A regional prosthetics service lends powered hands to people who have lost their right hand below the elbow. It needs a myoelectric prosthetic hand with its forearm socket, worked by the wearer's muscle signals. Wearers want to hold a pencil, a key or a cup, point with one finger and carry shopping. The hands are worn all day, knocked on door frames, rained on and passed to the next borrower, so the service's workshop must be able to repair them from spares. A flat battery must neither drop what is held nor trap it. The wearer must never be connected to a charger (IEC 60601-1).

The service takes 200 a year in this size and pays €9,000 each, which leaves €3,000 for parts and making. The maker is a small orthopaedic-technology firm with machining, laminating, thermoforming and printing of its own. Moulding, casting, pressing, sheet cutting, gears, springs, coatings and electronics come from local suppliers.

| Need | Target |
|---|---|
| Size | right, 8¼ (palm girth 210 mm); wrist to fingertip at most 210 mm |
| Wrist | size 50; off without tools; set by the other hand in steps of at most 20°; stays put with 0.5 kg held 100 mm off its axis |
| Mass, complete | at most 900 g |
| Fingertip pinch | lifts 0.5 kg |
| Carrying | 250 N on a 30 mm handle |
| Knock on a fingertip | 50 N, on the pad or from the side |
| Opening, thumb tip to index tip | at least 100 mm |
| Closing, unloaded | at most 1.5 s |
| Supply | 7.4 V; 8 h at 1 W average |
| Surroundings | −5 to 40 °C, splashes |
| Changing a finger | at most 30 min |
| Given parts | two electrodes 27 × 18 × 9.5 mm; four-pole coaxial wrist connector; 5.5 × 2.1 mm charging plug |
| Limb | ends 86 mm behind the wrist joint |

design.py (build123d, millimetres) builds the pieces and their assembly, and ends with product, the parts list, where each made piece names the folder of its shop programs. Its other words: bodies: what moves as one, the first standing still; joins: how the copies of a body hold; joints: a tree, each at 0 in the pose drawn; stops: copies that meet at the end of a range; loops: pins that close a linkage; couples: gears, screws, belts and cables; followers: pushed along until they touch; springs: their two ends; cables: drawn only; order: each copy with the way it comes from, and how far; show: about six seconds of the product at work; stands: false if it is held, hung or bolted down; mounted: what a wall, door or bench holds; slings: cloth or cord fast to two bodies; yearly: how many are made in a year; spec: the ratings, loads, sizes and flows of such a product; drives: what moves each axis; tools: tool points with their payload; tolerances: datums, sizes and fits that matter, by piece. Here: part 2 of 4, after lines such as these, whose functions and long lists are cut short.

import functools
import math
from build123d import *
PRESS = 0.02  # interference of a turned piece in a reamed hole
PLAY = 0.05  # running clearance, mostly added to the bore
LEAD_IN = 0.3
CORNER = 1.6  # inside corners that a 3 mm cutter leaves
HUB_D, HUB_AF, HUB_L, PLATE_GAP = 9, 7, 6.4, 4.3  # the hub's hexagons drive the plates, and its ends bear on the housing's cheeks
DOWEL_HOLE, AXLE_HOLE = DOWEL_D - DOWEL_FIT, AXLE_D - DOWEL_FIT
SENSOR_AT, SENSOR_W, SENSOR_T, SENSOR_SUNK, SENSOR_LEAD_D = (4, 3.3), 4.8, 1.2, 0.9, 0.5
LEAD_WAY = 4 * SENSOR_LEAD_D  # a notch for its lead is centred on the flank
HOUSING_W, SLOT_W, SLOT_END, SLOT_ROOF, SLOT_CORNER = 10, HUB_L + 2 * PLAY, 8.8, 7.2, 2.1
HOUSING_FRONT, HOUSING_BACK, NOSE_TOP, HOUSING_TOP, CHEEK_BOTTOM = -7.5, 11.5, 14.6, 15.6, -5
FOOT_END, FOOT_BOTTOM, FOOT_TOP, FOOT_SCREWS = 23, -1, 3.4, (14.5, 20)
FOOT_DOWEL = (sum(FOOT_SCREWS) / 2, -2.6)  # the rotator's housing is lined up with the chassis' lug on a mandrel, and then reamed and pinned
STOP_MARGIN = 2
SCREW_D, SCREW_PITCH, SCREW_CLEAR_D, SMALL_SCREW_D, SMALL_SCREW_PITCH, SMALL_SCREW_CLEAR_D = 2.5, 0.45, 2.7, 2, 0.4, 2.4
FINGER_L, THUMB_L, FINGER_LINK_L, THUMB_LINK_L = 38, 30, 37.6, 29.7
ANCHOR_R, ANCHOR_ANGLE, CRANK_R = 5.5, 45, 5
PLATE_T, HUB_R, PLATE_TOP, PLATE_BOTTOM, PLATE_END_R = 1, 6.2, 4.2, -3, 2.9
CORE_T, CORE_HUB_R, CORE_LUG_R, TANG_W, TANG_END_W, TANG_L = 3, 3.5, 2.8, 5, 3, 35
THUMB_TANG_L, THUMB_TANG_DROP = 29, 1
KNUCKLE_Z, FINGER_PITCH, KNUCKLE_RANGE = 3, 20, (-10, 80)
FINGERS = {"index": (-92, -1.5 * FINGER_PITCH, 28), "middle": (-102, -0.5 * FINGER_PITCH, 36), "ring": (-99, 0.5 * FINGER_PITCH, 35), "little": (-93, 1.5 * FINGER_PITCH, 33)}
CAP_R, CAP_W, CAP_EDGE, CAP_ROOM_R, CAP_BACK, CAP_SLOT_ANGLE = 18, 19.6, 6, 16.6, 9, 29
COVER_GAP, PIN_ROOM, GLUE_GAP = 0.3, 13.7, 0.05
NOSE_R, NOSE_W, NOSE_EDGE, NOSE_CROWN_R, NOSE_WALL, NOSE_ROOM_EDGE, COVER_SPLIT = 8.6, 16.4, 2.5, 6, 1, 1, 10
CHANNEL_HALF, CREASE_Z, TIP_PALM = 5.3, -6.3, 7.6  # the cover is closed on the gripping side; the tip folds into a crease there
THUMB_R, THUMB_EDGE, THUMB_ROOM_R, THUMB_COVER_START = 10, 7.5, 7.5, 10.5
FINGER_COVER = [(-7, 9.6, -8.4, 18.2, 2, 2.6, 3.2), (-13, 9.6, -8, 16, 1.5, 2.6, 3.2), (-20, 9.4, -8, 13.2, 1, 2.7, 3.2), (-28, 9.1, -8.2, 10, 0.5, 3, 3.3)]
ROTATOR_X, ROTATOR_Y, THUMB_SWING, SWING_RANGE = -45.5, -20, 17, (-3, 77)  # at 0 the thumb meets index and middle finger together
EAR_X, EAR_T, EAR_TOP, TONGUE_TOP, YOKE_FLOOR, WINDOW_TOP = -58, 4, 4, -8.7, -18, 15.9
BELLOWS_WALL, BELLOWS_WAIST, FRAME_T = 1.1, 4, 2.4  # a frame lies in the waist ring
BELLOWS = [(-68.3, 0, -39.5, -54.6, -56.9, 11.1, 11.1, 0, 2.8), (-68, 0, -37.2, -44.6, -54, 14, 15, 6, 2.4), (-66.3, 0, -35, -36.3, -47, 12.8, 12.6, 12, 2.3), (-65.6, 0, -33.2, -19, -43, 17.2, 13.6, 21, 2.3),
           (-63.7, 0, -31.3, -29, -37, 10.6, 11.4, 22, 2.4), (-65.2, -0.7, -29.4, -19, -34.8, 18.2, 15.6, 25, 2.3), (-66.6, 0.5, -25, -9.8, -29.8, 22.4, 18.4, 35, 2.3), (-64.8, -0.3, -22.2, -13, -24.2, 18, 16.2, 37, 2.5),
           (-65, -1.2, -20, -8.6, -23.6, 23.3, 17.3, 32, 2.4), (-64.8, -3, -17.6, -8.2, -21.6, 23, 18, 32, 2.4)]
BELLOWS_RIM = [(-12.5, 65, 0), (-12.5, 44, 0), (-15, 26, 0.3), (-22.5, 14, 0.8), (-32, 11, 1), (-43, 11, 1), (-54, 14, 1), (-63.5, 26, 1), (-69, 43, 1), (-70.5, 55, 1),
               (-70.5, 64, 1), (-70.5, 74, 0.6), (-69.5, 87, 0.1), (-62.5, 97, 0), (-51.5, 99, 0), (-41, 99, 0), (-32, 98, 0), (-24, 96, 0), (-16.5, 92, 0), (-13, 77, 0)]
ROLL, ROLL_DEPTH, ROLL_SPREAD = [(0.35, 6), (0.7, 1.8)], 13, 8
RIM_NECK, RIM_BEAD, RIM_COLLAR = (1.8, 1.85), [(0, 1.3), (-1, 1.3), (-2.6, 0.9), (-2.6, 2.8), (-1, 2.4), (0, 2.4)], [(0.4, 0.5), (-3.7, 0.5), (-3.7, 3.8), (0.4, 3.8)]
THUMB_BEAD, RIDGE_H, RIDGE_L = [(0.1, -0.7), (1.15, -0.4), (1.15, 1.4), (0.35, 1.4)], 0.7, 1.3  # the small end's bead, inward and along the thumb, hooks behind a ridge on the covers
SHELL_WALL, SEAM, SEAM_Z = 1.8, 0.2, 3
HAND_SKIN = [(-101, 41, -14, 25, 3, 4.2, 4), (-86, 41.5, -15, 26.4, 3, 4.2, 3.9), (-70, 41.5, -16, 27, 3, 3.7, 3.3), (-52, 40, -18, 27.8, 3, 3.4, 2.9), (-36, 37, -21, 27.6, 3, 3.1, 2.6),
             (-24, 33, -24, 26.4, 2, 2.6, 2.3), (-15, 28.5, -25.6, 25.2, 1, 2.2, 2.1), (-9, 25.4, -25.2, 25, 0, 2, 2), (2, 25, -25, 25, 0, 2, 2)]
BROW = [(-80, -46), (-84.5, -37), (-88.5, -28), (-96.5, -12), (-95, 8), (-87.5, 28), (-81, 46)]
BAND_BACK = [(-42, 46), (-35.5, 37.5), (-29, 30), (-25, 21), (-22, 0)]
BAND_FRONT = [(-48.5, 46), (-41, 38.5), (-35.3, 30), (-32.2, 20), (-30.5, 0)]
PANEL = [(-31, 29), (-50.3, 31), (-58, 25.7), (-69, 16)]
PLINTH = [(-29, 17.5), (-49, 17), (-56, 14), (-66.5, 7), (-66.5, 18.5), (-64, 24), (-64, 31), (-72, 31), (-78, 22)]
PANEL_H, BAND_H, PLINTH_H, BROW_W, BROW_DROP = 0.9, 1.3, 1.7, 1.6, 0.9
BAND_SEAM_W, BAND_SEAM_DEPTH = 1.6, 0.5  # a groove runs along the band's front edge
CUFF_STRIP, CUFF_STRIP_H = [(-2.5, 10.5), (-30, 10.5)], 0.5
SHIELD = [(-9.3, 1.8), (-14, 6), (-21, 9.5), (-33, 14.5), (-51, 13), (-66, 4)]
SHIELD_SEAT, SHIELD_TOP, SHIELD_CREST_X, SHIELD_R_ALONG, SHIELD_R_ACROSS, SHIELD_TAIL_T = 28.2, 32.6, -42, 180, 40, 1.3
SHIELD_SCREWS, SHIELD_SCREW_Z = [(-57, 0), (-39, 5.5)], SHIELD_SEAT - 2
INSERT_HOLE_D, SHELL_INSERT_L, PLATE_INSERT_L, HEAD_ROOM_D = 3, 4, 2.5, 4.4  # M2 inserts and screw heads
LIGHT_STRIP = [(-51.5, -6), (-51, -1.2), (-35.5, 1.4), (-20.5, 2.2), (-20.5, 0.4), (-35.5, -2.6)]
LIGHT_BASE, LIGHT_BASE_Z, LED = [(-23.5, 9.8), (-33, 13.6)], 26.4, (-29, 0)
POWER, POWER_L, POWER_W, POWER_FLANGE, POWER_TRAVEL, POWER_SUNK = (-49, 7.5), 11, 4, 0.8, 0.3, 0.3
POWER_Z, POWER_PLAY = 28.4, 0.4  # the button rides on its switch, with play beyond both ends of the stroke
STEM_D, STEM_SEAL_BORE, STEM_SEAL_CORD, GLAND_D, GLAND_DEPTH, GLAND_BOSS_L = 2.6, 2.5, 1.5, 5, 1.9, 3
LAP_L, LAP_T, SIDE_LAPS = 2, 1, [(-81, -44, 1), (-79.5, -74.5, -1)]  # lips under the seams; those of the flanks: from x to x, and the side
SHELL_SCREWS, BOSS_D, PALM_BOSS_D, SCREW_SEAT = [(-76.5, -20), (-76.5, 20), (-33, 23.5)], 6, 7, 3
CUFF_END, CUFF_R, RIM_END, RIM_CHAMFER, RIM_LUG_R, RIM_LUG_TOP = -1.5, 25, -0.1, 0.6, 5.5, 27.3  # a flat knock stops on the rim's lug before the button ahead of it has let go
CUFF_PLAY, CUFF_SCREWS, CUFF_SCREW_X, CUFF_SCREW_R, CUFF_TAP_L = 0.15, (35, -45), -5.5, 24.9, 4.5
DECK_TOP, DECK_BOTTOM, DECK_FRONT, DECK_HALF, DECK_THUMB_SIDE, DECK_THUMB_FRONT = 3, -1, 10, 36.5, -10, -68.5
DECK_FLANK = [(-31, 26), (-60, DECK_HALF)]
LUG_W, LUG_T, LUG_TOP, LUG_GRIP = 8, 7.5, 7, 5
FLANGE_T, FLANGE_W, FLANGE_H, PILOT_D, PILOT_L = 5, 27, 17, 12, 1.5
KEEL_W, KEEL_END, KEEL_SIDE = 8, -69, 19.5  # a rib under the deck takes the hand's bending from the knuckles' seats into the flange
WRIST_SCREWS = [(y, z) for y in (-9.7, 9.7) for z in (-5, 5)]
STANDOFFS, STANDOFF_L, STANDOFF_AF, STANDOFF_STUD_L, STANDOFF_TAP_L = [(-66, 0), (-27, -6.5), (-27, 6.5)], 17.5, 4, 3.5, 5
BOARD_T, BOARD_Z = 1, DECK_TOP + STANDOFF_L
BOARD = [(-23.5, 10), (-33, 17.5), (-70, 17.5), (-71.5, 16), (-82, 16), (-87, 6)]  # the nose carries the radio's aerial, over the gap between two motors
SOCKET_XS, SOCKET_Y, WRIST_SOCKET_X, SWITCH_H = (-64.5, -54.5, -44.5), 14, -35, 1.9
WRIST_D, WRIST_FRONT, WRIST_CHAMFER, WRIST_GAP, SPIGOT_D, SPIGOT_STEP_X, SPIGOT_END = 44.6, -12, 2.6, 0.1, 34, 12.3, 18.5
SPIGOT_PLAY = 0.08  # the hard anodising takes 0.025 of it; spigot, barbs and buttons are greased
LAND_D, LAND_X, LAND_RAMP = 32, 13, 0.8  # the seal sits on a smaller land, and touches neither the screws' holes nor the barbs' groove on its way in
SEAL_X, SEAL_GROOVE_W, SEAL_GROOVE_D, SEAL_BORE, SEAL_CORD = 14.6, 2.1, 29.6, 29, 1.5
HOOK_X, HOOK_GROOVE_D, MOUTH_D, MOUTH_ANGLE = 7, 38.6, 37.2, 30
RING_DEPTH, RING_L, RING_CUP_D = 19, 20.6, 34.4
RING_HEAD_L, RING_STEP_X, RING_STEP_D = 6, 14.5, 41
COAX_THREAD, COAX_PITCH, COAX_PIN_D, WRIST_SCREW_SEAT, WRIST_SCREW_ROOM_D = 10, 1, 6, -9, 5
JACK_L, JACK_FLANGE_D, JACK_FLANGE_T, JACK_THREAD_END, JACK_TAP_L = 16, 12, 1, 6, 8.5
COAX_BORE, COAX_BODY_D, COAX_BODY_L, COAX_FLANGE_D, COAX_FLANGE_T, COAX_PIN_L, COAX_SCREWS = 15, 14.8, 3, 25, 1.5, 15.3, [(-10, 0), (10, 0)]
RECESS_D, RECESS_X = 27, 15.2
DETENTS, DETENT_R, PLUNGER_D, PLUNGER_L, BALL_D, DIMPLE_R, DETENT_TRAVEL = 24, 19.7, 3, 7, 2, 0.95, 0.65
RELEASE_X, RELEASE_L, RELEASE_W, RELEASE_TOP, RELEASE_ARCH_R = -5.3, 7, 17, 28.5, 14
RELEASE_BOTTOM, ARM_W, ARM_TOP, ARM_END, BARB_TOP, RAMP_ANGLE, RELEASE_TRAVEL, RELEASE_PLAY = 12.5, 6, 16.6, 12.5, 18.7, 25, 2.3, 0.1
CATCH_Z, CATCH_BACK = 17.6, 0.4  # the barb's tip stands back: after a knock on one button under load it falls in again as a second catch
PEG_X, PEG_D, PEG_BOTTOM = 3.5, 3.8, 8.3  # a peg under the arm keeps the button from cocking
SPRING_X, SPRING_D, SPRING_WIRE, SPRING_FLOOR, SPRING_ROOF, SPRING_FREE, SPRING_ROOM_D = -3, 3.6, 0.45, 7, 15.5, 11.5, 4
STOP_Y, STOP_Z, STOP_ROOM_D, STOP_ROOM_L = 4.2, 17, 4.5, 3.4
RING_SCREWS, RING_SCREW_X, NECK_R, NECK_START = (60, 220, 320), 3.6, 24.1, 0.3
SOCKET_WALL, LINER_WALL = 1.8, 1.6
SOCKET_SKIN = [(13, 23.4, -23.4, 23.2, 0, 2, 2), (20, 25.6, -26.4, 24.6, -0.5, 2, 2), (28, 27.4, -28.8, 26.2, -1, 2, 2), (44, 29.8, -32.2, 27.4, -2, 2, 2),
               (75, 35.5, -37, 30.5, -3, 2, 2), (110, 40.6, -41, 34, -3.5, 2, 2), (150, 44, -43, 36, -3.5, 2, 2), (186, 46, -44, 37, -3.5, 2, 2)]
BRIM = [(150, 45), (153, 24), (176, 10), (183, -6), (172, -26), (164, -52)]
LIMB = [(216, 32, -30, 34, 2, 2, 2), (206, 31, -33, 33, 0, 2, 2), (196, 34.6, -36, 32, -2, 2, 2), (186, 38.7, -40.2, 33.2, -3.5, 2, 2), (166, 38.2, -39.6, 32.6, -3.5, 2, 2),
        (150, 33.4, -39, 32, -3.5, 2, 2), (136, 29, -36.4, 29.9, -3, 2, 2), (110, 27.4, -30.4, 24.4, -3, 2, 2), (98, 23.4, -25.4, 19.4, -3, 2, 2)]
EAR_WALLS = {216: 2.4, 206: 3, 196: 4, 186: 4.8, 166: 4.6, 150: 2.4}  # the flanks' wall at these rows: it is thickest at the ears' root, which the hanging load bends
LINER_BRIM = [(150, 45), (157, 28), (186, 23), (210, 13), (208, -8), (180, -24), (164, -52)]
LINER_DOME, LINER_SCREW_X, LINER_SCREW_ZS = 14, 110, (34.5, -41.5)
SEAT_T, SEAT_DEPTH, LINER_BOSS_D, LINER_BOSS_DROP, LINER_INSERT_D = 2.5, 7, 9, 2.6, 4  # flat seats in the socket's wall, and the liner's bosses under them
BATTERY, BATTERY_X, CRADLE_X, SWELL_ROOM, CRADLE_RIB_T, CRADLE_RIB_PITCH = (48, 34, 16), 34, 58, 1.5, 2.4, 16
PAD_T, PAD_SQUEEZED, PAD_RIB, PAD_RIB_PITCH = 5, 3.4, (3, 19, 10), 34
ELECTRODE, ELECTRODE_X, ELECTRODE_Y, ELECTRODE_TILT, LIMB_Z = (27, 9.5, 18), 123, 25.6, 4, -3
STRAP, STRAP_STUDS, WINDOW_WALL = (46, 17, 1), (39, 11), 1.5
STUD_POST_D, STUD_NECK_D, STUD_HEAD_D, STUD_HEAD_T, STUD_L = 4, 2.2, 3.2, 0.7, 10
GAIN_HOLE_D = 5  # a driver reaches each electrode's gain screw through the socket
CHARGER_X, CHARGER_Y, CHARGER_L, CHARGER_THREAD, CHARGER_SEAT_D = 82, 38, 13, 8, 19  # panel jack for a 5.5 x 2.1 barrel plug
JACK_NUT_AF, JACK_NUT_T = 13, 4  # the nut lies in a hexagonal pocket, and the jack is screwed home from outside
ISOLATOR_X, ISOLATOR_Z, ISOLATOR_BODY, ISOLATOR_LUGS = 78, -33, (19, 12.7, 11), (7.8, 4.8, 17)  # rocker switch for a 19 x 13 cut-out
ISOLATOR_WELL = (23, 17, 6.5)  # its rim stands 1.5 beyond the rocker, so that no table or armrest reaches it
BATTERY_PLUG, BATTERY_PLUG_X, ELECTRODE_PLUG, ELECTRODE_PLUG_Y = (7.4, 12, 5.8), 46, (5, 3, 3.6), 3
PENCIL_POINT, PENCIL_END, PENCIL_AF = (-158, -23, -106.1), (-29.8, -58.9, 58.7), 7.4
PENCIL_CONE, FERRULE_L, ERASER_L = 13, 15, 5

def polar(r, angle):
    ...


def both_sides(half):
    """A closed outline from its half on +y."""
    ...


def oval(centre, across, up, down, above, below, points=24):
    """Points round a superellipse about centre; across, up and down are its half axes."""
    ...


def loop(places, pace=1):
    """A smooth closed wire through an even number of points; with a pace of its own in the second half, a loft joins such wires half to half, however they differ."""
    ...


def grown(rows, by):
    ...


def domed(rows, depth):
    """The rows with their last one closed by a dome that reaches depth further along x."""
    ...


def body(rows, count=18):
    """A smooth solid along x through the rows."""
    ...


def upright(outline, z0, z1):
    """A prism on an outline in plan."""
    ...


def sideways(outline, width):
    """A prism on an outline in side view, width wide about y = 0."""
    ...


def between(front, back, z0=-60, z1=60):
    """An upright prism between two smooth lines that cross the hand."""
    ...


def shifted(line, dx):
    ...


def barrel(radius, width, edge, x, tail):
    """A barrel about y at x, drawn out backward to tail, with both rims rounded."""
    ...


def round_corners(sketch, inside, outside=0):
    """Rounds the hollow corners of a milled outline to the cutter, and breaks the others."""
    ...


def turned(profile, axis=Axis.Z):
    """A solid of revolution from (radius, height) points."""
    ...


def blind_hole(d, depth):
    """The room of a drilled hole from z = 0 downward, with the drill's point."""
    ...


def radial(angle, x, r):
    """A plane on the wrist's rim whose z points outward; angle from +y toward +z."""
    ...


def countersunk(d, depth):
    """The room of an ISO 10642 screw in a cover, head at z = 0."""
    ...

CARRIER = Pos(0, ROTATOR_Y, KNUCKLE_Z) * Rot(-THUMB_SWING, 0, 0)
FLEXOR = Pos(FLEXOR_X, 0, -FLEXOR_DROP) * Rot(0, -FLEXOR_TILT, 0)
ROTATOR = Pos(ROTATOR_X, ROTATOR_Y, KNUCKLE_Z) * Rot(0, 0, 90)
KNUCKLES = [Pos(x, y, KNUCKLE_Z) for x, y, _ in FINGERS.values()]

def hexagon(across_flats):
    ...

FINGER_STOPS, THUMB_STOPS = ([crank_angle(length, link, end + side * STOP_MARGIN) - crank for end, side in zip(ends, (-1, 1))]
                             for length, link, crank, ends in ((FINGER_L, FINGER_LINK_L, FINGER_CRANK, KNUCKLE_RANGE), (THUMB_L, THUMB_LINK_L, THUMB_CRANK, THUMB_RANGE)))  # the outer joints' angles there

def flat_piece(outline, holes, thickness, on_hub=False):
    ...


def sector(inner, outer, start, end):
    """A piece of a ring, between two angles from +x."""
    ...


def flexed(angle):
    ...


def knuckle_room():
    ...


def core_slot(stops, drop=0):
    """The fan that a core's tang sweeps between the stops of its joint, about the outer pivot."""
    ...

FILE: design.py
def nose_crown(by=0.0):
    """The finger's rounded back, carried on over the outer joint."""
    with BuildPart() as crown:
        with BuildSketch(Plane.YZ), Locations((0, -NOSE_R)):
            RectangleRounded(NOSE_W + 2 * by, 4 * NOSE_R + 2 * by, NOSE_CROWN_R + by)
        extrude(amount=-2 * FINGER_L)
    return crown.part


@functools.cache
def finger_cover():
    """Both halves in one: it slides on the knuckle cap, and ends in the barrel that the fingertip slides on."""
    x, pivot = -FINGER_L, Pos(-FINGER_L, 0, 0)
    drum = Solid.make_cylinder(NOSE_R, 30, Plane.XZ.offset(-15))
    folded_tip = flexed(FINGER_STOPS[1]) * sideways([(0, 0), (-20, 0), (-20, -TIP_PALM - COVER_GAP), (0, -TIP_PALM - COVER_GAP)], 30)
    with BuildPart() as room:
        with Locations(Plane.XZ):
            Cylinder(NOSE_R - NOSE_WALL, PIN_ROOM)
        fillet(room.edges().filter_by(GeomType.CIRCLE), NOSE_ROOM_EDGE)
        extrude(Plane.XZ * sector(CRANK_R, CRANK_R + CORE_LUG_R + COVER_GAP, 270, 370), amount=CORE_T / 2 + COVER_GAP, both=True)
    with BuildPart() as cover:
        add([body(FINGER_COVER, 8), barrel(NOSE_R, NOSE_W, NOSE_EDGE, x, FINGER_COVER[-1][0] + 2) & nose_crown()])
        add([knuckle_room(), barrel(CAP_R - 2.5, 30, 0, 0, 10), barrel(CHANNEL_HALF, PIN_ROOM, 0, x, 0).fuse(pivot * room.part) & nose_crown(-NOSE_WALL), pivot * core_slot(FINGER_STOPS)], mode=Mode.SUBTRACT)
        add(sideways([(x + 12, 0), (x + 12, 7.5), (-10, 12), (-10, 0)], 8), mode=Mode.SUBTRACT)
        add(pivot * (folded_tip & sideways([(0, CREASE_Z), (20, CREASE_Z), (20, -20), (0, -20)], 30)).fuse(sideways([(0, CREASE_Z), (NOSE_R, CREASE_Z), (NOSE_R, -20), (0, -20)], 30)).cut(drum), mode=Mode.SUBTRACT)
    return cover.part


@functools.cache
def thumb_cover():
    x = -THUMB_L
    with BuildPart() as cover:
        add(barrel(THUMB_R, 2 * THUMB_R, THUMB_EDGE, x, -THUMB_COVER_START))
        with BuildSketch(Plane.YZ.offset(-THUMB_COVER_START)):
            RectangleRounded(2 * (THUMB_R + RIDGE_H), 2 * (THUMB_R + RIDGE_H), THUMB_EDGE + RIDGE_H)
        extrude(amount=-RIDGE_L)
        add([barrel(THUMB_ROOM_R, PIN_ROOM, 0, x, 0), barrel(CRANK_R + CORE_LUG_R + COVER_GAP, CORE_T + 2 * COVER_GAP, 0, x, x + 8)], mode=Mode.SUBTRACT)
        add(Pos(x, 0, 0) * core_slot(THUMB_STOPS, THUMB_TANG_DROP), mode=Mode.SUBTRACT)
    return cover.part


def cover_half(whole, length, tilt, side, wall):
    """The half above (1) or below (-1) the seam, with a saddle that is bonded to the plates' edges; wall: the height at which the saddle meets it."""
    edge, middle = PLATE_TOP if side > 0 else PLATE_BOTTOM, 15.5 - length
    with BuildPart() as half:
        add(whole)
        split(bisect_by=Plane(Pos(-length, 0, 0) * Rot(0, -tilt, 0)).offset(side * GLUE_GAP / 2), keep=Keep.TOP if side > 0 else Keep.BOTTOM)
        for width, z in ((PLATE_GAP + 2 * PLATE_T + 2.4, edge + side * GLUE_GAP), (PLATE_GAP - 2 * GLUE_GAP, edge - side * 1.5)):
            add(sideways([(middle - 2.5, z), (middle + 2.5, z), (middle + 2.5, wall), (middle - 2.5, wall)], width))
    return half.part


def make_finger_back_cover():
    return cover_half(finger_cover(), FINGER_L, COVER_SPLIT, 1, 9.6)


def make_finger_palm_cover():
    """Its rear lip is relieved inside for the cap's heel, which it passes as the finger closes"""
    with BuildPart() as cover:
        add(cover_half(finger_cover(), FINGER_L, COVER_SPLIT, -1, -6.5))
        add(flexed(-KNUCKLE_RANGE[1] - STOP_MARGIN) * knuckle_room(), mode=Mode.SUBTRACT)
    return cover.part


def make_thumb_inner_cover():
    return cover_half(thumb_cover(), THUMB_L, 0, 1, 8.5)


def make_thumb_outer_cover():
    return cover_half(thumb_cover(), THUMB_L, 0, -1, -8.5)


def bellows_plane(row):
    """The plane of a ring: x from its front to its rear, z up the thumb toward the palm."""
    fx, fy, fz, rx, rz, outward, inward, roll, _ = row
    front, rear = Vector(fx, fy, fz), Vector(rx, 0, rz)
    level = Plane((front + rear) / 2, x_dir=rear - front, z_dir=(rear - front).cross(Vector(0, 1, 0)))
    return Plane(level.location * Rot(-roll, 0, 0) * Pos(0, (inward - outward) / 2, 0))


def bellows_ring(row, wall=0.0, along=0.0):
    fx, fy, fz, rx, rz, outward, inward, _, n = row
    plane = bellows_plane(row).offset(along)
    reach = plane.x_dir * (math.dist((fx, fy, fz), (rx, 0, rz)) / 2 - wall)
    return oval(plane.origin, plane.y_dir * ((inward + outward) / 2 - wall), -reach, reach, n, n, 20)


def inset_ring(below, ring, above, wall):
    """A ring moved inward by wall, square to the surface that it spans with its neighbours."""
    return [p - (ring[(k + 1) % len(ring)] - ring[k - 1]).cross(above[k] - below[k]).normalized() * wall for k, p in enumerate(ring)]


@functools.cache
def rim_places():
    """Round the thumb's opening, in the carrier's frame: x points into the opening, z down from the skin."""
    hits = [hand_skin().find_intersection_points(Axis((x, 0, 0), (0, *polar(1, 270 - angle))))[-1] for x, angle, _ in BELLOWS_RIM]
    return [CARRIER.inverse() * Plane(at, x_dir=(hits[(k + 1) % len(hits)][0] - hits[k - 1][0]).cross(normal), z_dir=-normal).location for k, (at, normal) in enumerate(hits)]


def rim_ring(inward, down):
    return [(place * Pos(inward, 0, down)).position for place in rim_places()]


def skinned(rings, step=1):
    """The faces through rings, smooth over so many steps."""
    wires = [loop(ring, 2) for ring in rings]
    return [face for k in range(0, len(wires) - 1, step) for face in Shell.make_loft(wires[k:k + step + 1]).faces()]


@functools.cache
def bellows_sides():
    """Rings on the rubber's outside and inside, from the thumb to the rim; each fold is a parabola in the corner that its guiding ring makes with the next two."""
    net, neck = [bellows_ring(row) for row in BELLOWS], rim_ring(*RIM_NECK)
    net += [[(a + (b - a) * part) * (1 - share) + (place * Pos(inward + ROLL_SPREAD * (1 - share), 0, ROLL_DEPTH)).position * share
             for a, b, place, (_, _, share) in zip(net[-1], neck, rim_places(), BELLOWS_RIM)] for part, inward in ROLL]
    net = [[2 * a - b for a, b in zip(*net[:2])], *net[1:], neck, rim_ring(-RIM_NECK[0], RIM_NECK[1])]
    middle = [[(a * (1 - t) ** 2 + b * (1 + 2 * t - 2 * t * t) + c * t * t) / 2 for a, b, c in zip(*corner)] for corner in zip(net, net[1:], net[2:]) for t in (0, 1 / 3, 2 / 3)]
    outside, inside = ([inset_ring(*three, side * BELLOWS_WALL / 2) for three in zip([middle[0], *middle], middle, [*middle[1:], rim_ring(0, RIM_NECK[1])])] for side in (-1, 1))
    return [*outside, rim_ring(*RIM_BEAD[0])], [bellows_ring(BELLOWS[0], *THUMB_BEAD[-1]), *inside[2:], rim_ring(*RIM_BEAD[-1])]


def make_thumb_bellows():
    """From a groove in the shells to a ridge on the thumb; it unrolls as the thumb swings and opens, and only at the very ends of both ranges stretches, by 3%."""
    outside, inside = bellows_sides()
    beads = [*skinned([rim_ring(*at) for at in RIM_BEAD]), *skinned([outside[0], *(bellows_ring(BELLOWS[0], *at) for at in THUMB_BEAD)])]
    with BuildPart() as rubber:
        add(Solid(Shell([*skinned(outside, 3), *skinned(inside[::-1], 3), *beads])))
    return rubber.part


def make_boot_frame():
    """A fork on the carrier that keeps the bellows off the worm; it is notched for the joint sensor and its lead."""
    with BuildPart() as frame:
        extrude(Face(loop(bellows_ring(BELLOWS[BELLOWS_WAIST], 2 * COVER_GAP))), amount=FRAME_T / 2, both=True)
        with Locations(FLEXOR):
            with Locations((-18, 0, 0)):
                Box(40, 40, 40, mode=Mode.SUBTRACT)
            Box(2 * (HOUSING_BACK + COVER_GAP), HOUSING_W + 2 * GLUE_GAP, 40, mode=Mode.SUBTRACT)
            with Locations((SENSOR_AT[0], -HOUSING_W / 2, 0)):
                Box(SENSOR_W + 4 * COVER_GAP + 1, 2 * SENSOR_T, 40, mode=Mode.SUBTRACT)
    return frame.part


# ---------------------------------------------------------------- shells

@functools.cache
def hand_skin(by=0.0):
    return body(grown(HAND_SKIN, by), 22)


def round_rim(section):
    """A ring of that section round the thumb's opening, in the hand's frame."""
    return CARRIER * Solid(Shell(skinned([rim_ring(*at) for at in (*section, section[0])])))


def opened(shell):
    """The shell with its share of the thumb's opening, and of the groove for the bellows' bead."""
    return shell.cut(round_rim([(1, -2), (0, -2), *RIM_BEAD, (0, 5), (1, 5)])).solids().sort_by(SortBy.VOLUME)[-1]


def lap(tongue, root):
    """A lip that lies under the next shell's edge and sheds water, from the reach of its tongue and of its root in the wall."""
    return (hand_skin(-SHELL_WALL - COVER_GAP) & tongue).fuse(hand_skin(-SHELL_WALL / 2) & root).cut(hand_skin(-SHELL_WALL - COVER_GAP - LAP_T))


def shield_crown(lift=0.0):
    """The doubly curved top of the back plate."""
    centre = Plane((SHIELD_CREST_X, 0, SHIELD_TOP + lift - SHIELD_R_ALONG), x_dir=(0, 0, -1), z_dir=(0, 1, 0))
    return Solid.make_torus(SHIELD_R_ALONG - SHIELD_R_ACROSS, SHIELD_R_ACROSS, centre)


def spread(outline, by):
    """An outline in plan, moved outward."""
    return Face(Wire.make_polygon([(x, y, 0) for x, y in outline]).offset_2d(by, Kind.INTERSECTION))


POWER_FLOOR = POWER_Z - POWER_TRAVEL - POWER_PLAY
GLANDS = [(*POWER, POWER_FLOOR), (*LED, LIGHT_BASE_Z)]


def make_back_shell():
    back, front = both_sides(BAND_BACK), both_sides(BAND_FRONT)
    with BuildPart() as shell:
        add(hand_skin())
        add(hand_skin(PANEL_H) & upright(both_sides(PANEL), 10, 40))
        add(between(shifted(front, -BAND_SEAM_W), shifted(front, 1), -5, 40).cut(hand_skin(-BAND_SEAM_DEPTH)), mode=Mode.SUBTRACT)
        add(hand_skin(BAND_H) & between(front, shifted(back, 2), -5, 40))
        add(hand_skin(PLINTH_H) & upright(both_sides(PLINTH), 10, 40))
        add(hand_skin(-SHELL_WALL) & between(shifted(BROW, BROW_W + SHELL_WALL / 2), shifted(back, 5)), mode=Mode.SUBTRACT)
        add(round_rim(RIM_COLLAR))
        add(between(BROW, back, SEAM_Z + SEAM / 2, 50), mode=Mode.INTERSECT)
        add(opened(shell.part), mode=Mode.REPLACE)
        add(between(shifted(BROW, -1), shifted(BROW, BROW_W)).cut(hand_skin(-BROW_DROP)), mode=Mode.SUBTRACT)
        for start, end, side in SIDE_LAPS:
            add(lap(*(upright([(start + k, 0), (end - k, 0), (end - k, 50 * side), (start + k, 50 * side)], low, low + 2 * LAP_L) for k, low in ((0, SEAM_Z - LAP_L), (SEAM, SEAM_Z + SEAM)))))
        add([place * knuckle_room() for place in KNUCKLES], mode=Mode.SUBTRACT)
        with Locations(*GLANDS):
            Cylinder(GLAND_D / 2 + LAP_T, GLAND_BOSS_L, align=(Align.CENTER, Align.CENTER, Align.MAX))
        with Locations(KNUCKLES[-1] * Pos(CAP_BACK, 0, HOUSING_TOP / 2)):
            Box(2 * (HOUSING_BACK + COVER_GAP - CAP_BACK), HOUSING_W + 2 * COVER_GAP, HOUSING_TOP + 2 * COVER_GAP, mode=Mode.SUBTRACT)
        # Behind index and middle knuckle the front wall is notched from its lower edge, and comes down over the joint sensors' leads
        with Locations(*KNUCKLES[:2]), Locations((CAP_BACK, -HOUSING_W / 2, 0)):
            Box(2 * (HOUSING_BACK - CAP_BACK), LEAD_WAY, 2 * SENSOR_AT[1] + LEAD_WAY, mode=Mode.SUBTRACT)
        extrude(Pos(0, 0, SHIELD_SEAT) * spread(both_sides(SHIELD), SEAM), amount=10, dir=(0, 0, 1), mode=Mode.SUBTRACT)
        extrude(Pos(0, 0, LIGHT_BASE_Z) * spread(both_sides(LIGHT_BASE), SEAM), amount=10, dir=(0, 0, 1), mode=Mode.SUBTRACT)
        extrude(Pos(0, 0, POWER_FLOOR) * power_outline(1.25), amount=10, mode=Mode.SUBTRACT)
        for x, y in SHELL_SCREWS:
            add(Solid.make_cylinder(BOSS_D / 2, 40, Plane((x, y, DECK_TOP))) & hand_skin(-SHELL_WALL / 2))
        with Locations(*((x, y, DECK_TOP) for x, y in SHELL_SCREWS)):
            Cylinder(INSERT_HOLE_D / 2, 2 * (SHELL_INSERT_L + 2.5), mode=Mode.SUBTRACT)
        with Locations(*GLANDS):
            CounterBoreHole(STEM_D / 2 + SEAM, GLAND_D / 2, GLAND_DEPTH, 2 * GLAND_BOSS_L)
        with Locations(*((x, y, SHIELD_SCREW_Z) for x, y in SHIELD_SCREWS)):
            Cylinder(SMALL_SCREW_CLEAR_D / 2, 8, mode=Mode.SUBTRACT)
            Cylinder(HEAD_ROOM_D / 2 + 0.1, 3, align=(Align.CENTER, Align.CENTER, Align.MAX), mode=Mode.SUBTRACT)
    return shell.part


def palm_front(dx):
    """The stepped line behind the four knuckles."""
    steps = [(x + dx, y + side * FINGER_PITCH / 2) for x, y, _ in FINGERS.values() for side in (-1, 1)]
    return [(steps[0][0], -50), *steps[1:-1], (steps[-1][0], 50)]


def make_palm_shell():
    plan = [*((x, y * 0.99) for x, y in palm_front(DECK_FRONT)), (5, 50), (5, -50)]
    with BuildPart() as shell:
        add(hand_skin())
        add(hand_skin(-SHELL_WALL) & Solid.extrude(Pos(0, 0, -40) * spread(plan, -SHELL_WALL), (0, 0, 50)), mode=Mode.SUBTRACT)
        add(round_rim(RIM_COLLAR))
        add(upright(plan, -40, SEAM_Z - SEAM / 2), mode=Mode.INTERSECT)
        add(between(shifted(BROW, -20), both_sides(BAND_BACK)), mode=Mode.INTERSECT)
        add(upright(both_sides([(-76, DECK_HALF + COVER_GAP), (-100, DECK_HALF + COVER_GAP)]), DECK_BOTTOM - SEAM, 10), mode=Mode.SUBTRACT)
        for x, y in SHELL_SCREWS:
            add(Solid.make_cylinder(PALM_BOSS_D / 2, 40, Plane((x, y, DECK_BOTTOM - 40))) & hand_skin(-SHELL_WALL / 2))
        add(opened(shell.part), mode=Mode.REPLACE)
        with Locations(*((x, y, DECK_BOTTOM - SCREW_SEAT) for x, y in SHELL_SCREWS)):
            Cylinder(SMALL_SCREW_CLEAR_D / 2, 8, mode=Mode.SUBTRACT)
            Cylinder(HEAD_ROOM_D / 2, 30, align=(Align.CENTER, Align.CENTER, Align.MAX), mode=Mode.SUBTRACT)
    return shell.part


def release_outline(by=0.0):
    """Head and hook arm of a release button, seen from outside."""
    with BuildSketch() as outline:
        with Locations((RELEASE_X, 0)):
            Rectangle(RELEASE_L, RELEASE_W)
        with Locations(((RELEASE_X + ARM_END) / 2, 0)):
            Rectangle(ARM_END - RELEASE_X, ARM_W)
        round_corners(outline, 2.2, 2)
        if by:
            offset(amount=by)
    return outline.sketch


RELEASES = [Rot(0, 0, 0), Rot(180, 0, 0)]


def make_wrist_cuff():
    back, bore = both_sides(BAND_BACK), WRIST_D / 2 + CUFF_PLAY
    beside_thumb = upright([(0, 0), (-60, 0), (-60, -50), (0, -50)], -40, 16)
    with BuildPart() as cuff:
        add(hand_skin())
        add(hand_skin(CUFF_STRIP_H) & upright(both_sides(CUFF_STRIP), 10, 40))
        add(hand_skin(-SHELL_WALL) & upright(both_sides([(WRIST_FRONT, 50), (-60, 50)]), -40, 40), mode=Mode.SUBTRACT)
        add(round_rim(RIM_COLLAR))
        add(between(shifted(back, SEAM), [(CUFF_END, -46), (CUFF_END, 46)]), mode=Mode.INTERSECT)
        add(opened(cuff.part), mode=Mode.REPLACE)
        add(lap(between(shifted(back, -LAP_L), shifted(back, LAP_L)), between(shifted(back, 2 * SEAM), shifted(back, 2 * LAP_L))).cut(beside_thumb))
        add(turned([(0, WRIST_FRONT - 1), (bore - WRIST_CHAMFER - 1, WRIST_FRONT - 1), (bore, WRIST_FRONT + WRIST_CHAMFER), (bore, 5), (0, 5)], Axis.X), mode=Mode.SUBTRACT)
        extrude(block_outline(0, 0, 2 * (COVER_GAP - RELEASE_FRONT), RELEASE_W + 2 * COVER_GAP, 2 + COVER_GAP), amount=40, both=True, mode=Mode.SUBTRACT)
        add([radial(a, CUFF_SCREW_X, CUFF_SCREW_R) * countersunk(SCREW_D, 5) for a in CUFF_SCREWS], mode=Mode.SUBTRACT)
    return cuff.part


def make_cuff_rim():
    """Closes the cuff behind the release buttons, with a domed lug that guards each."""
    def disc(r):
        return turned([(0, CUFF_END + GLUE_GAP), (r, CUFF_END + GLUE_GAP), (r, RIM_END - RIM_CHAMFER), (r - RIM_CHAMFER, RIM_END), (0, RIM_END)], Axis.X)

    with BuildPart() as rim:
        add(disc(CUFF_R))
        add([side * Pos(0, 0, RIM_LUG_TOP - RIM_LUG_R) * disc(RIM_LUG_R) for side in RELEASES])
        with Locations(Plane.YZ):
            Hole(WRIST_D / 2 + CUFF_PLAY)
    return rim.part


def power_outline(by=0.0):
    with BuildSketch() as outline:
        with Locations(POWER):
            SlotOverall(POWER_L + 2 * by, POWER_W + 2 * by)
    return outline.sketch


def make_back_plate():
    with BuildPart() as plate:
        with BuildSketch(Plane.XY.offset(SHIELD_SEAT)) as plan:
            Polygon(*both_sides(SHIELD), align=None)
            fillet(plan.vertices(), 2)
        extrude(amount=10)
        add(shield_crown(), mode=Mode.INTERSECT)
        add(shield_crown(-SHIELD_TAIL_T) & upright(both_sides([(0, 20), (LIGHT_BASE[-1][0] - SEAM, 20)]), 20, 40), mode=Mode.SUBTRACT)
        extrude(spread(LIGHT_STRIP, 0.1), amount=40, dir=(0, 0, 1), mode=Mode.SUBTRACT)
        extrude(power_outline(0.25), amount=40, mode=Mode.SUBTRACT)
        extrude(power_outline(1.25), amount=POWER_Z + POWER_FLANGE + POWER_PLAY, mode=Mode.SUBTRACT)
        with Locations(*((x, y, SHIELD_SEAT) for x, y in SHIELD_SCREWS)):
            Cylinder(INSERT_HOLE_D / 2, 2 * (PLATE_INSERT_L + 0.4), mode=Mode.SUBTRACT)
    return plate.part


def make_light_guide():
    """Leads the status light from the board into the strip of the back plate and out under its rim."""
    with BuildPart() as guide:
        add(upright(LIGHT_STRIP, SHIELD_SEAT, 40) & shield_crown(0.15))
        add(upright(both_sides(LIGHT_BASE), LIGHT_BASE_Z, 40) & shield_crown(-SHIELD_TAIL_T - GLUE_GAP))
        with Locations((*LED, LIGHT_BASE_Z)):
            Cylinder(STEM_D / 2, LIGHT_BASE_Z - BOARD_Z - BOARD_T - 2, align=(Align.CENTER, Align.CENTER, Align.MAX))
    return guide.part


def make_power_button():
    """It lies below the plate's crown, where no wall or table reaches it."""
    with BuildPart() as button:
        extrude(Pos(0, 0, POWER_Z) * power_outline(), amount=10)
        add(shield_crown(-POWER_SUNK), mode=Mode.INTERSECT)
        extrude(Pos(0, 0, POWER_Z) * power_outline(1), amount=POWER_FLANGE)
        with Locations((*POWER, POWER_Z)):
            Cylinder(STEM_D / 2, POWER_Z - BOARD_Z - BOARD_T - SWITCH_H, align=(Align.CENTER, Align.CENTER, Align.MAX))
    return button.part


# ---------------------------------------------------------------- chassis and board

SEATS = [*KNUCKLES, ROTATOR]
FOOT_SCREW_PLACES = [seat * Pos(x, 0, DECK_BOTTOM - KNUCKLE_Z) for seat in SEATS for x in FOOT_SCREWS]
ROTATOR_DOWEL = ROTATOR * Pos(*FOOT_DOWEL, DECK_BOTTOM - KNUCKLE_Z)
LUG_X = EAR_X - 0.15
DECK_WINDOWS = [(-58, 26, 12, 10), (-58, 0, 8, 9), (WRIST_FRONT - FLANGE_T - 3.5, 0, 7, PILOT_D + 2)]
DECK_HOLES = {SCREW_CLEAR_D: [(p.position.X, p.position.Y) for p in FOOT_SCREW_PLACES], SMALL_SCREW_CLEAR_D: SHELL_SCREWS, SMALL_SCREW_D: STANDOFFS,
              DOWEL_HOLE: [(ROTATOR_DOWEL.position.X, ROTATOR_DOWEL.position.Y)]}
SEAT_Z, LUG_DRILL_L = KNUCKLE_Z + FOOT_BOTTOM, LUG_T + 0.8  # the lug is reamed right through, so that the pivot can be driven out


def block_outline(x, y, length, width, corner=0.0):
    with BuildSketch() as outline:
        with Locations((x, y)):
            Rectangle(length, width)
        round_corners(outline, 0, corner)
    return outline.sketch


FLANGE_PLAN, LUG_PLAN, WINDOW_CORNER = (WRIST_FRONT - FLANGE_T / 2, KEEL_SIDE / 2 - FLANGE_W / 4, FLANGE_T, KEEL_SIDE + FLANGE_W / 2), (LUG_X - LUG_T / 2, ROTATOR_Y, LUG_T, LUG_W), 3.2


def deck_outline():
    back, lug = WRIST_FRONT - FLANGE_T, ROTATOR_Y - LUG_W / 2
    front = [(x, max(-DECK_HALF, min(DECK_HALF, y))) for x, y in palm_front(DECK_FRONT)]
    with BuildSketch() as outline:
        Polygon(*reversed(front), (DECK_THUMB_FRONT, -DECK_HALF), (DECK_THUMB_FRONT, lug), (LUG_X, lug), (LUG_X, DECK_THUMB_SIDE), (back, DECK_THUMB_SIDE), (back, -FLANGE_W / 2), (WRIST_FRONT, -FLANGE_W / 2),
                (WRIST_FRONT, KEEL_SIDE), (back, KEEL_SIDE), *DECK_FLANK, align=None)
        round_corners(outline, CORNER)
    return outline.sketch

def keel_outline():
    """Flange and rib under the deck."""
    with BuildSketch() as outline:
        add([block_outline(*FLANGE_PLAN), block_outline((WRIST_FRONT + KEEL_END) / 2, KEEL_SIDE - KEEL_W / 2, WRIST_FRONT - KEEL_END, KEEL_W)])
        round_corners(outline, CORNER)
    return outline.sketch


def seat_outlines():
    """The shallow pockets that locate the housings' feet."""
    return [Pos(0, 0, -KNUCKLE_Z) * seat * block_outline(FOOT_END + CORNER - 9, 0, 18, HOUSING_W + PLAY, CORNER) for seat in SEATS]


def make_chassis():
    with BuildPart() as chassis:
        extrude(Pos(0, 0, DECK_BOTTOM) * deck_outline(), amount=DECK_TOP - DECK_BOTTOM)
        extrude(block_outline(*FLANGE_PLAN), amount=FLANGE_H / 2)
        extrude(keel_outline(), amount=-FLANGE_H / 2)
        extrude(block_outline(*LUG_PLAN), amount=LUG_TOP)
        for seat in seat_outlines():
            extrude(Pos(0, 0, SEAT_Z) * seat, amount=DECK_TOP - SEAT_Z, mode=Mode.SUBTRACT)
        for window in DECK_WINDOWS:
            extrude(block_outline(*window, WINDOW_CORNER), amount=DECK_TOP, both=True, mode=Mode.SUBTRACT)
        for d, places in DECK_HOLES.items():
            with Locations(*places):
                Hole(d / 2)
        with Locations(Plane.YZ.offset(WRIST_FRONT - FLANGE_T / 2)):
            Cylinder(PILOT_D / 2, FLANGE_T + 4, mode=Mode.SUBTRACT)
            with Locations(*WRIST_SCREWS):
                Cylinder(SCREW_D / 2, FLANGE_T + 2, mode=Mode.SUBTRACT)
        add(Pos(LUG_X, ROTATOR_Y, KNUCKLE_Z) * Rot(0, 90, 0) * blind_hole(DOWEL_HOLE, LUG_DRILL_L), mode=Mode.SUBTRACT)
    return chassis.part


def make_control_board():
    with BuildPart() as board:
        with BuildSketch():
            Polygon(*both_sides(BOARD), align=None)
            with Locations(*STANDOFFS):
                Circle(1.1, mode=Mode.SUBTRACT)
        extrude(amount=BOARD_T)
    return board.part


# ---------------------------------------------------------------- wrist

PILOT_R, SPIGOT_R, LAND_R, CORE_R = (PILOT_D - PLAY) / 2, (SPIGOT_D - SPIGOT_PLAY) / 2, (LAND_D - SPIGOT_PLAY) / 2, (COAX_THREAD - COAX_PITCH) / 2
# The plate's profile from each end to its rim, and the ring's inside and outside from the mouth inward
PLATE_FRONT = [(PILOT_R - LEAD_IN, WRIST_FRONT - PILOT_L), (PILOT_R, WRIST_FRONT - PILOT_L + LEAD_IN), (PILOT_R, WRIST_FRONT), (WRIST_D / 2 - WRIST_CHAMFER, WRIST_FRONT), (WRIST_D / 2, WRIST_FRONT + WRIST_CHAMFER)]
PLATE_BACK = [(LAND_R - LEAD_IN, SPIGOT_END), (LAND_R, SPIGOT_END - LEAD_IN), (LAND_R, SPIGOT_STEP_X), (SPIGOT_R - LEAD_IN, SPIGOT_STEP_X), (SPIGOT_R, SPIGOT_STEP_X - LEAD_IN), (SPIGOT_R, -WRIST_GAP),
              (WRIST_D / 2 - LEAD_IN, -WRIST_GAP), (WRIST_D / 2, -WRIST_GAP - LEAD_IN)]
RING_BORE = [(MOUTH_D / 2, 0), (SPIGOT_D / 2, (MOUTH_D - SPIGOT_D) / 2 / math.tan(math.radians(MOUTH_ANGLE))), (SPIGOT_D / 2, LAND_X), (LAND_D / 2 + LAND_RAMP / 2, LAND_X), (LAND_D / 2, LAND_X + LAND_RAMP), (LAND_D / 2, RING_DEPTH)]
RING_OUTSIDE = [(WRIST_D / 2 - LEAD_IN, 0), (WRIST_D / 2, LEAD_IN), (WRIST_D / 2, RING_HEAD_L - LEAD_IN), (WRIST_D / 2 - LEAD_IN, RING_HEAD_L), (RING_STEP_D / 2, RING_HEAD_L), (RING_STEP_D / 2, RING_STEP_X - LEAD_IN),
                (RING_STEP_D / 2 - LEAD_IN, RING_STEP_X), (RING_CUP_D / 2, RING_STEP_X), (RING_CUP_D / 2, RING_L)]
COAX_END = RING_DEPTH + COAX_BODY_L
PLUNGERS, PLUNGER_HOLE = [polar(DETENT_R, side + k * 360 / DETENTS) for side in (0, 180) for k in (-1, 0, 1)], PLUNGER_D - PRESS
RELEASE_FLOOR, RELEASE_FRONT, STOP_ROOM_Z = RELEASE_BOTTOM - RELEASE_TRAVEL, RELEASE_X - RELEASE_L / 2, STOP_Z + (STOP_ROOM_D - SMALL_SCREW_D) / 2
CUFF_DRILL_L, PEG_FLOOR = CUFF_TAP_L + 3 * SCREW_PITCH, PEG_BOTTOM - RELEASE_TRAVEL - 2 * RELEASE_PLAY


def band(inner, outer, x0, x1):
    """A plain ring about the wrist axis, from diameters."""
    return turned([(inner / 2, x0), (outer / 2, x0), (outer / 2, x1), (inner / 2, x1)], Axis.X)


def make_wrist_plate():
    with BuildPart() as plate:
        add(turned([(CORE_R, WRIST_FRONT - PILOT_L), *PLATE_FRONT, *reversed(PLATE_BACK), (RECESS_D / 2, SPIGOT_END), (RECESS_D / 2, RECESS_X), (CORE_R, RECESS_X)], Axis.X))
        add(band(SEAL_GROOVE_D, SPIGOT_D, SEAL_X, SEAL_X + SEAL_GROOVE_W), mode=Mode.SUBTRACT)
        with Locations(Plane.YZ.offset(RECESS_X)):
            CounterBoreHole(COAX_THREAD / 2, JACK_FLANGE_D / 2 + 0.25, JACK_FLANGE_T, JACK_TAP_L)
        for side in RELEASES:
            extrude(side * Pos(0, 0, RELEASE_FLOOR) * release_outline(RELEASE_PLAY), amount=20, mode=Mode.SUBTRACT)
            with Locations(side * Pos(SPRING_X, 0, RELEASE_BOTTOM)):
                Cylinder(SPRING_ROOM_D / 2, 2 * (RELEASE_BOTTOM - SPRING_FLOOR), mode=Mode.SUBTRACT)
            with Locations(side * Pos(PEG_X, 0, RELEASE_BOTTOM)):
                Cylinder(PEG_D / 2 + RELEASE_PLAY, 2 * (RELEASE_BOTTOM - PEG_FLOOR), mode=Mode.SUBTRACT)
            with Locations(side * Pos(WRIST_FRONT, STOP_Y, STOP_Z) * Rot(0, 90, 0)):
                Cylinder(SMALL_SCREW_D / 2, 8, mode=Mode.SUBTRACT)
        with Locations(Plane.YZ.offset(SPIGOT_END)), Locations(*WRIST_SCREWS):
            CounterBoreHole(SCREW_CLEAR_D / 2, WRIST_SCREW_ROOM_D / 2, SPIGOT_END - WRIST_SCREW_SEAT)
        with Locations(Plane.YZ.offset(-WRIST_GAP)), Locations(*PLUNGERS):
            Cylinder(PLUNGER_HOLE / 2, 2 * (PLUNGER_L + 0.8), mode=Mode.SUBTRACT)
        for angle in CUFF_SCREWS:
            with Locations(radial(angle, CUFF_SCREW_X, WRIST_D / 2)):
                Cylinder(SCREW_D / 2, 2 * CUFF_TAP_L, mode=Mode.SUBTRACT)
                add(blind_hole(SCREW_D - SCREW_PITCH, CUFF_DRILL_L), mode=Mode.SUBTRACT)
    return plate.part


def make_socket_ring():
    """Stainless steel, with the detents' face hardened."""
    with BuildPart() as ring:
        add(turned([*RING_OUTSIDE, (COAX_BORE / 2, RING_L), (COAX_BORE / 2, RING_DEPTH), *reversed(RING_BORE)], Axis.X))
        add(band(LAND_D + LAND_RAMP, HOOK_GROOVE_D, HOOK_X, LAND_X), mode=Mode.SUBTRACT)
        with Locations(Plane.YZ), PolarLocations(DETENT_R, DETENTS):
            Cone(DIMPLE_R, 0, DIMPLE_R, align=(Align.CENTER, Align.CENTER, Align.MIN), mode=Mode.SUBTRACT)
        with Locations(*(radial(a, RING_SCREW_X, (WRIST_D + SPIGOT_D) / 4) for a in RING_SCREWS)):
            Cylinder(SCREW_D / 2, 8, mode=Mode.SUBTRACT)
        with Locations(Plane.YZ.offset(RING_L)), Locations(*COAX_SCREWS):
            Hole(SMALL_SCREW_D / 2, RING_L - RING_DEPTH)
    return ring.part


RAMP_TOP_X = ARM_END - (BARB_TOP - ARM_TOP) / math.tan(math.radians(RAMP_ANGLE))


def release_head():
    return block_outline(RELEASE_X, 0, RELEASE_L, RELEASE_W, 2)


def make_release_button():
    """Pressing the head draws the barb out of the socket ring's groove; the barb's ramp lets the hand be pushed in."""
    hook = HOOK_X + PLAY
    barb = [(hook, ARM_TOP), (ARM_END, ARM_TOP), (RAMP_TOP_X, BARB_TOP), (hook + CATCH_BACK, BARB_TOP), (hook + CATCH_BACK, CATCH_Z), (hook, CATCH_Z)]
    with BuildPart() as button:
        extrude(Pos(0, 0, RELEASE_BOTTOM) * release_outline(), amount=ARM_TOP - RELEASE_BOTTOM)
        extrude(Pos(0, 0, ARM_TOP) * release_head(), amount=RELEASE_ARCH_R)
        with Locations(Plane.YZ), Locations((0, RELEASE_TOP - RELEASE_ARCH_R)):
            Cylinder(RELEASE_ARCH_R, 4 * ARM_END, mode=Mode.INTERSECT)
        add(sideways(barb, ARM_W) & Solid.extrude(release_outline().face(), (0, 0, RELEASE_TOP)))
        with Locations((PEG_X, 0, PEG_BOTTOM)):
            Cylinder(PEG_D / 2, RELEASE_BOTTOM - PEG_BOTTOM, align=(Align.CENTER, Align.CENTER, Align.MIN))
        chamfer(button.faces().sort_by(Axis.Z)[0].edges(), LEAD_IN)
        with Locations((SPRING_X, 0, RELEASE_BOTTOM)):
            Cylinder(SPRING_ROOM_D / 2, 2 * (SPRING_ROOF - RELEASE_BOTTOM), mode=Mode.SUBTRACT)
        add(Pos(RELEASE_FRONT, STOP_Y, STOP_ROOM_Z) * Rot(0, -90, 0) * blind_hole(STOP_ROOM_D, STOP_ROOM_L), mode=Mode.SUBTRACT)
    return button.part


def make_release_spring():
    with BuildPart() as spring:
        with BuildSketch():
            Circle(SPRING_D / 2)
            Circle(SPRING_D / 2 - SPRING_WIRE, mode=Mode.SUBTRACT)
        extrude(amount=SPRING_ROOF - SPRING_FLOOR)
    return spring.part


# ---------------------------------------------------------------- forearm socket

def brim_cut(brim):
    line = Edge.make_spline([Vector(x, -60, z) for x, z in brim])
    rest = Wire.make_polygon([line @ 1, (230, -60, brim[-1][1]), (230, -60, brim[0][1]), line @ 0], close=False)
    return Solid.extrude(Face(Wire([line, *rest.edges()])), (0, 120, 0))


LINER_SCREWS = [Pos(LINER_SCREW_X, 0, LINER_SCREW_ZS[0]), Pos(LINER_SCREW_X, 0, LINER_SCREW_ZS[1]) * Rot(180, 0, 0)]
CHARGER = Pos(CHARGER_X, CHARGER_Y, LIMB_Z) * Rot(-90, 0, 0)
ISOLATOR = Pos(ISOLATOR_X, 0, ISOLATOR_Z) * Rot(180, 0, 0)
ELECTRODES = [Pos(ELECTRODE_X, 0, LIMB_Z) * Rot(turn, 0, 0) * Pos(0, ELECTRODE_Y, 0) * Rot(0, 0, ELECTRODE_TILT) * Pos(0, ELECTRODE[1] / 2, 0) for turn in (0, 180)]
STRAPS = [place * Pos(0, ELECTRODE[1] / 2, 0) * Rot(-90, 0, 0) for place in ELECTRODES]
STRAP_HOLES = [(0, 0, GAIN_HOLE_D), *((i * STRAP_STUDS[0] / 2, j * STRAP_STUDS[1] / 2, STUD_NECK_D) for i in (-1, 1) for j in (-1, 1))]


def make_forearm_socket():
    throat = (RING_STEP_X, WRIST_D / 2 - 1, 1 - WRIST_D / 2, WRIST_D / 2 - 1, 0, 2, 2)
    head, step, neck_end = WRIST_D / 2 + 2 * GLUE_GAP, RING_STEP_D / 2 + 2 * GLUE_GAP, SOCKET_SKIN[1][0]
    length, width, _ = ISOLATOR_BODY
    below, above = (Align.CENTER, Align.CENTER, Align.MAX), (Align.CENTER, Align.CENTER, Align.MIN)
    with BuildPart() as socket:
        add([body(SOCKET_SKIN, 40), band(0, 2 * NECK_R, NECK_START, neck_end)])
        add(body([throat, *grown(SOCKET_SKIN[1:], -SOCKET_WALL)], 36), mode=Mode.SUBTRACT)
        add([turned([(0, -1), (head, -1), (head, RING_HEAD_L + GLUE_GAP), (step, RING_HEAD_L + GLUE_GAP), (step, neck_end), (0, neck_end)], Axis.X), brim_cut(BRIM)], mode=Mode.SUBTRACT)
        add([radial(a, RING_SCREW_X, NECK_R) * countersunk(SCREW_D, 3) for a in RING_SCREWS], mode=Mode.SUBTRACT)
        with Locations((BATTERY_X - PAD_SQUEEZED - PAD_RIB[0] / 2, 0, LIMB_Z + 1)), GridLocations(0, PAD_RIB_PITCH, 1, 2):
            Box(*PAD_RIB)
        with Locations(Pos(ELECTRODE_X, 0, LIMB_Z) * Rot(90, 0, 0)):
            Cylinder(GAIN_HOLE_D / 2, 100, mode=Mode.SUBTRACT)
        for places, pad, depth, hole in ((LINER_SCREWS, LINER_BOSS_D, SEAT_T, 3.4), ([CHARGER], CHARGER_SEAT_D, SEAT_DEPTH, CHARGER_THREAD + 0.2)):
            with Locations(*places):
                Cylinder(pad / 2, depth, align=below)
                Cylinder(pad / 2, SEAT_T, align=above, mode=Mode.SUBTRACT)
                Cylinder(hole / 2, 10, mode=Mode.SUBTRACT)
        extrude(CHARGER * Pos(0, 0, -SEAT_T) * hexagon(JACK_NUT_AF + COVER_GAP), amount=-SEAT_DEPTH, mode=Mode.SUBTRACT)
        well = block_outline(0, 0, *ISOLATOR_WELL[:2], 1)
        extrude(ISOLATOR * Pos(0, 0, -SEAT_T) * block_outline(0, 0, *(side + 2 * SOCKET_WALL for side in ISOLATOR_WELL[:2]), 1 + SOCKET_WALL), amount=SEAT_T + ISOLATOR_WELL[2])
        extrude(ISOLATOR * well, amount=2 * ISOLATOR_WELL[2], mode=Mode.SUBTRACT)
        with Locations(ISOLATOR):
            Box(length + SEAM, width + SEAM, 3 * SEAT_T, mode=Mode.SUBTRACT)
    return socket.part


def strap_stud():
    """Two notches, each of a strap's thickness; z = 0 is the floor of the outer one."""
    post, neck, head, notch = STUD_POST_D / 2, STUD_NECK_D / 2, STUD_HEAD_D / 2, STRAP[2] + PLAY
    floor = -STUD_HEAD_T - notch
    return turned([(0, -STUD_L), (post, -STUD_L), (post, floor), (neck, floor), (neck, -STUD_HEAD_T), (head, -STUD_HEAD_T), (head, 0), (neck, 0), (neck, notch), (head, notch),
                   (head, notch + STUD_HEAD_T / 2), (neck, notch + 1.5 * STUD_HEAD_T), (0, notch + 1.5 * STUD_HEAD_T)])


def make_liner():
    """The cup that fits the limb and hangs on its elbow, with a window and four studs for each electrode, and a cradle for the battery."""
    length, width, height = BATTERY
    outside = [(x, w + EAR_WALLS.get(x, LINER_WALL) - LINER_WALL, *rest) for x, w, *rest in grown(LIMB, LINER_WALL)]
    window, behind = [side + 2 * COVER_GAP for side in ELECTRODE], (Align.MIN, Align.CENTER, Align.CENTER)
    with BuildPart() as liner:
        with Locations((CRADLE_X, 0, LIMB_Z)):
            Box(LIMB[-1][0] - CRADLE_X, width + 4, height + SWELL_ROOM + 3.4, align=behind)
            Box(LIMB[-1][0] - CRADLE_X, width + 0.6, height + SWELL_ROOM, align=behind, mode=Mode.SUBTRACT)
        with Locations((BATTERY_X + length, 0, LIMB_Z)), GridLocations(0, CRADLE_RIB_PITCH, 1, 2):
            Box(LIMB[-1][0] - BATTERY_X - length, CRADLE_RIB_T, height + SWELL_ROOM, align=behind)
        add(body(domed(outside, -LINER_DOME), 36))
        with Locations(*(place * Pos(0, -1, 0) for place in ELECTRODES)):
            Box(window[0] + 2 * WINDOW_WALL, ELECTRODE[1] - 2, window[2] + 2 * WINDOW_WALL)
        add([place * Pos(x, y, 0) * strap_stud() for place in STRAPS for x, y, _ in STRAP_HOLES[1:]])
        with Locations(*(place * Pos(0, 0, -LINER_BOSS_DROP) for place in LINER_SCREWS)):
            Cylinder(LINER_BOSS_D / 2, 10, align=(Align.CENTER, Align.CENTER, Align.MAX))
            Cylinder(LINER_INSERT_D / 2, 10, mode=Mode.SUBTRACT)
        add([body(domed(LIMB, LINER_WALL - LINER_DOME), 36), brim_cut(LINER_BRIM)], mode=Mode.SUBTRACT)
        with Locations(*ELECTRODES):
            Box(window[0], ELECTRODE[1] + 6, window[2], mode=Mode.SUBTRACT)
            with Locations((-ELECTRODE[0] / 2, ELECTRODE_PLUG_Y, 0)):
                Box(2 * ELECTRODE_PLUG[0] + 1, ELECTRODE_PLUG[1] + 3.6, ELECTRODE_PLUG[2] + 1, mode=Mode.SUBTRACT)
    return liner.part


def strap_outline():
    return block_outline(0, 0, *STRAP[:2], 3)


def make_electrode_strap():
    return flat_piece(strap_outline(), STRAP_HOLES, STRAP[2])


def pad_outline():
    with BuildSketch() as outline:
        RectangleRounded(BATTERY[2], BATTERY[1], 3)
    return outline.sketch


def make_battery_pad():
    return flat_piece(pad_outline(), [], PAD_T)


# ---------------------------------------------------------------- bought pieces

def screw(d, length, head="cap"):
    wide, high = {"cap": {2: (3.8, 2), 2.5: (4.5, 2.5)}, "pan": {2: (4, 1.6)}, "button": {3: (5.7, 1.65)}, "countersunk": {2.5: (5.6, 0)}}[head][d]
    r, edge = d / 2, 0.12 * d
    top = {"cap": [(r, 0), (wide / 2, 0), (wide / 2, 0.9 * high), (wide / 2 - 0.08 * d, high)], "pan": [(r, 0), (wide / 2, 0), (wide / 2, 0.45 * high), (0.3 * wide, high)],
           "button": [(r, 0), (wide / 2, 0), (wide / 2, 0.15 * high), (0.46 * wide, 0.4 * high), (0.2 * wide, high)], "countersunk": [(r, r - wide / 2), (wide / 2, 0)]}[head]
    with BuildPart() as piece:
        add(turned([(0, -length), (r - edge, -length), (r, edge - length), *top, (0, high)]))
        with BuildSketch(Plane.XY.offset(high)):
            RegularPolygon(0.33 * d, 6, major_radius=False)
        extrude(amount=-0.45 * d, mode=Mode.SUBTRACT)
    return piece.part


def dowel(d, length):
    with BuildPart() as pin:
        Cylinder(d / 2, length, align=(Align.CENTER, Align.CENTER, Align.MIN))
        chamfer(pin.edges().filter_by(GeomType.CIRCLE), d / 10)
    return pin.part


def insert(d, length):
    with BuildPart() as bush:
        add(turned([(d / 2, 0), (d / 2 + 0.5, 0), (d / 2 + 0.5, -length), (d / 2, -length)]))
    return bush.part


def rounded_box(size, radius):
    with BuildPart() as box:
        Box(*size)
        fillet(box.edges().filter_by(Axis.X), radius)
    return box.part


def make_battery():
    """The pack, with its keyed plug in the socket on its top."""
    with BuildPart() as pack:
        add(Pos(BATTERY[0] / 2, 0, 0) * rounded_box(BATTERY, 3))
        with Locations((BATTERY_PLUG_X - BATTERY_X, 0, BATTERY[2] / 2)):
            Box(*BATTERY_PLUG, align=(Align.CENTER, Align.CENTER, Align.MIN))
    return pack.part


PENCIL_L = math.dist(PENCIL_POINT, PENCIL_END)


def make_pencil():
    with BuildPart() as pencil:
        with BuildSketch(Plane.XY.offset(PENCIL_CONE)):
            RegularPolygon(PENCIL_AF / 2, 6, major_radius=False)
        extrude(amount=PENCIL_L - PENCIL_CONE - FERRULE_L - ERASER_L)
    return pencil.part


def make_pencil_point():
    with BuildPart() as point:
        add(turned([(0, 0), (0.4, 0), (PENCIL_AF / 2, PENCIL_CONE), (0, PENCIL_CONE)]))
    return point.part


def make_pencil_ferrule():
    r, top = PENCIL_AF / 2 + 0.1, PENCIL_L - ERASER_L
    with BuildPart() as ferrule:
        add(turned([(0, top - FERRULE_L), (r, top - FERRULE_L), (r, top), (0, top)]))
        with Locations((0, 0, top - FERRULE_L / 3), (0, 0, top - 2 * FERRULE_L / 3)):
            Torus(r - 0.3, 0.5)
    return ferrule.part
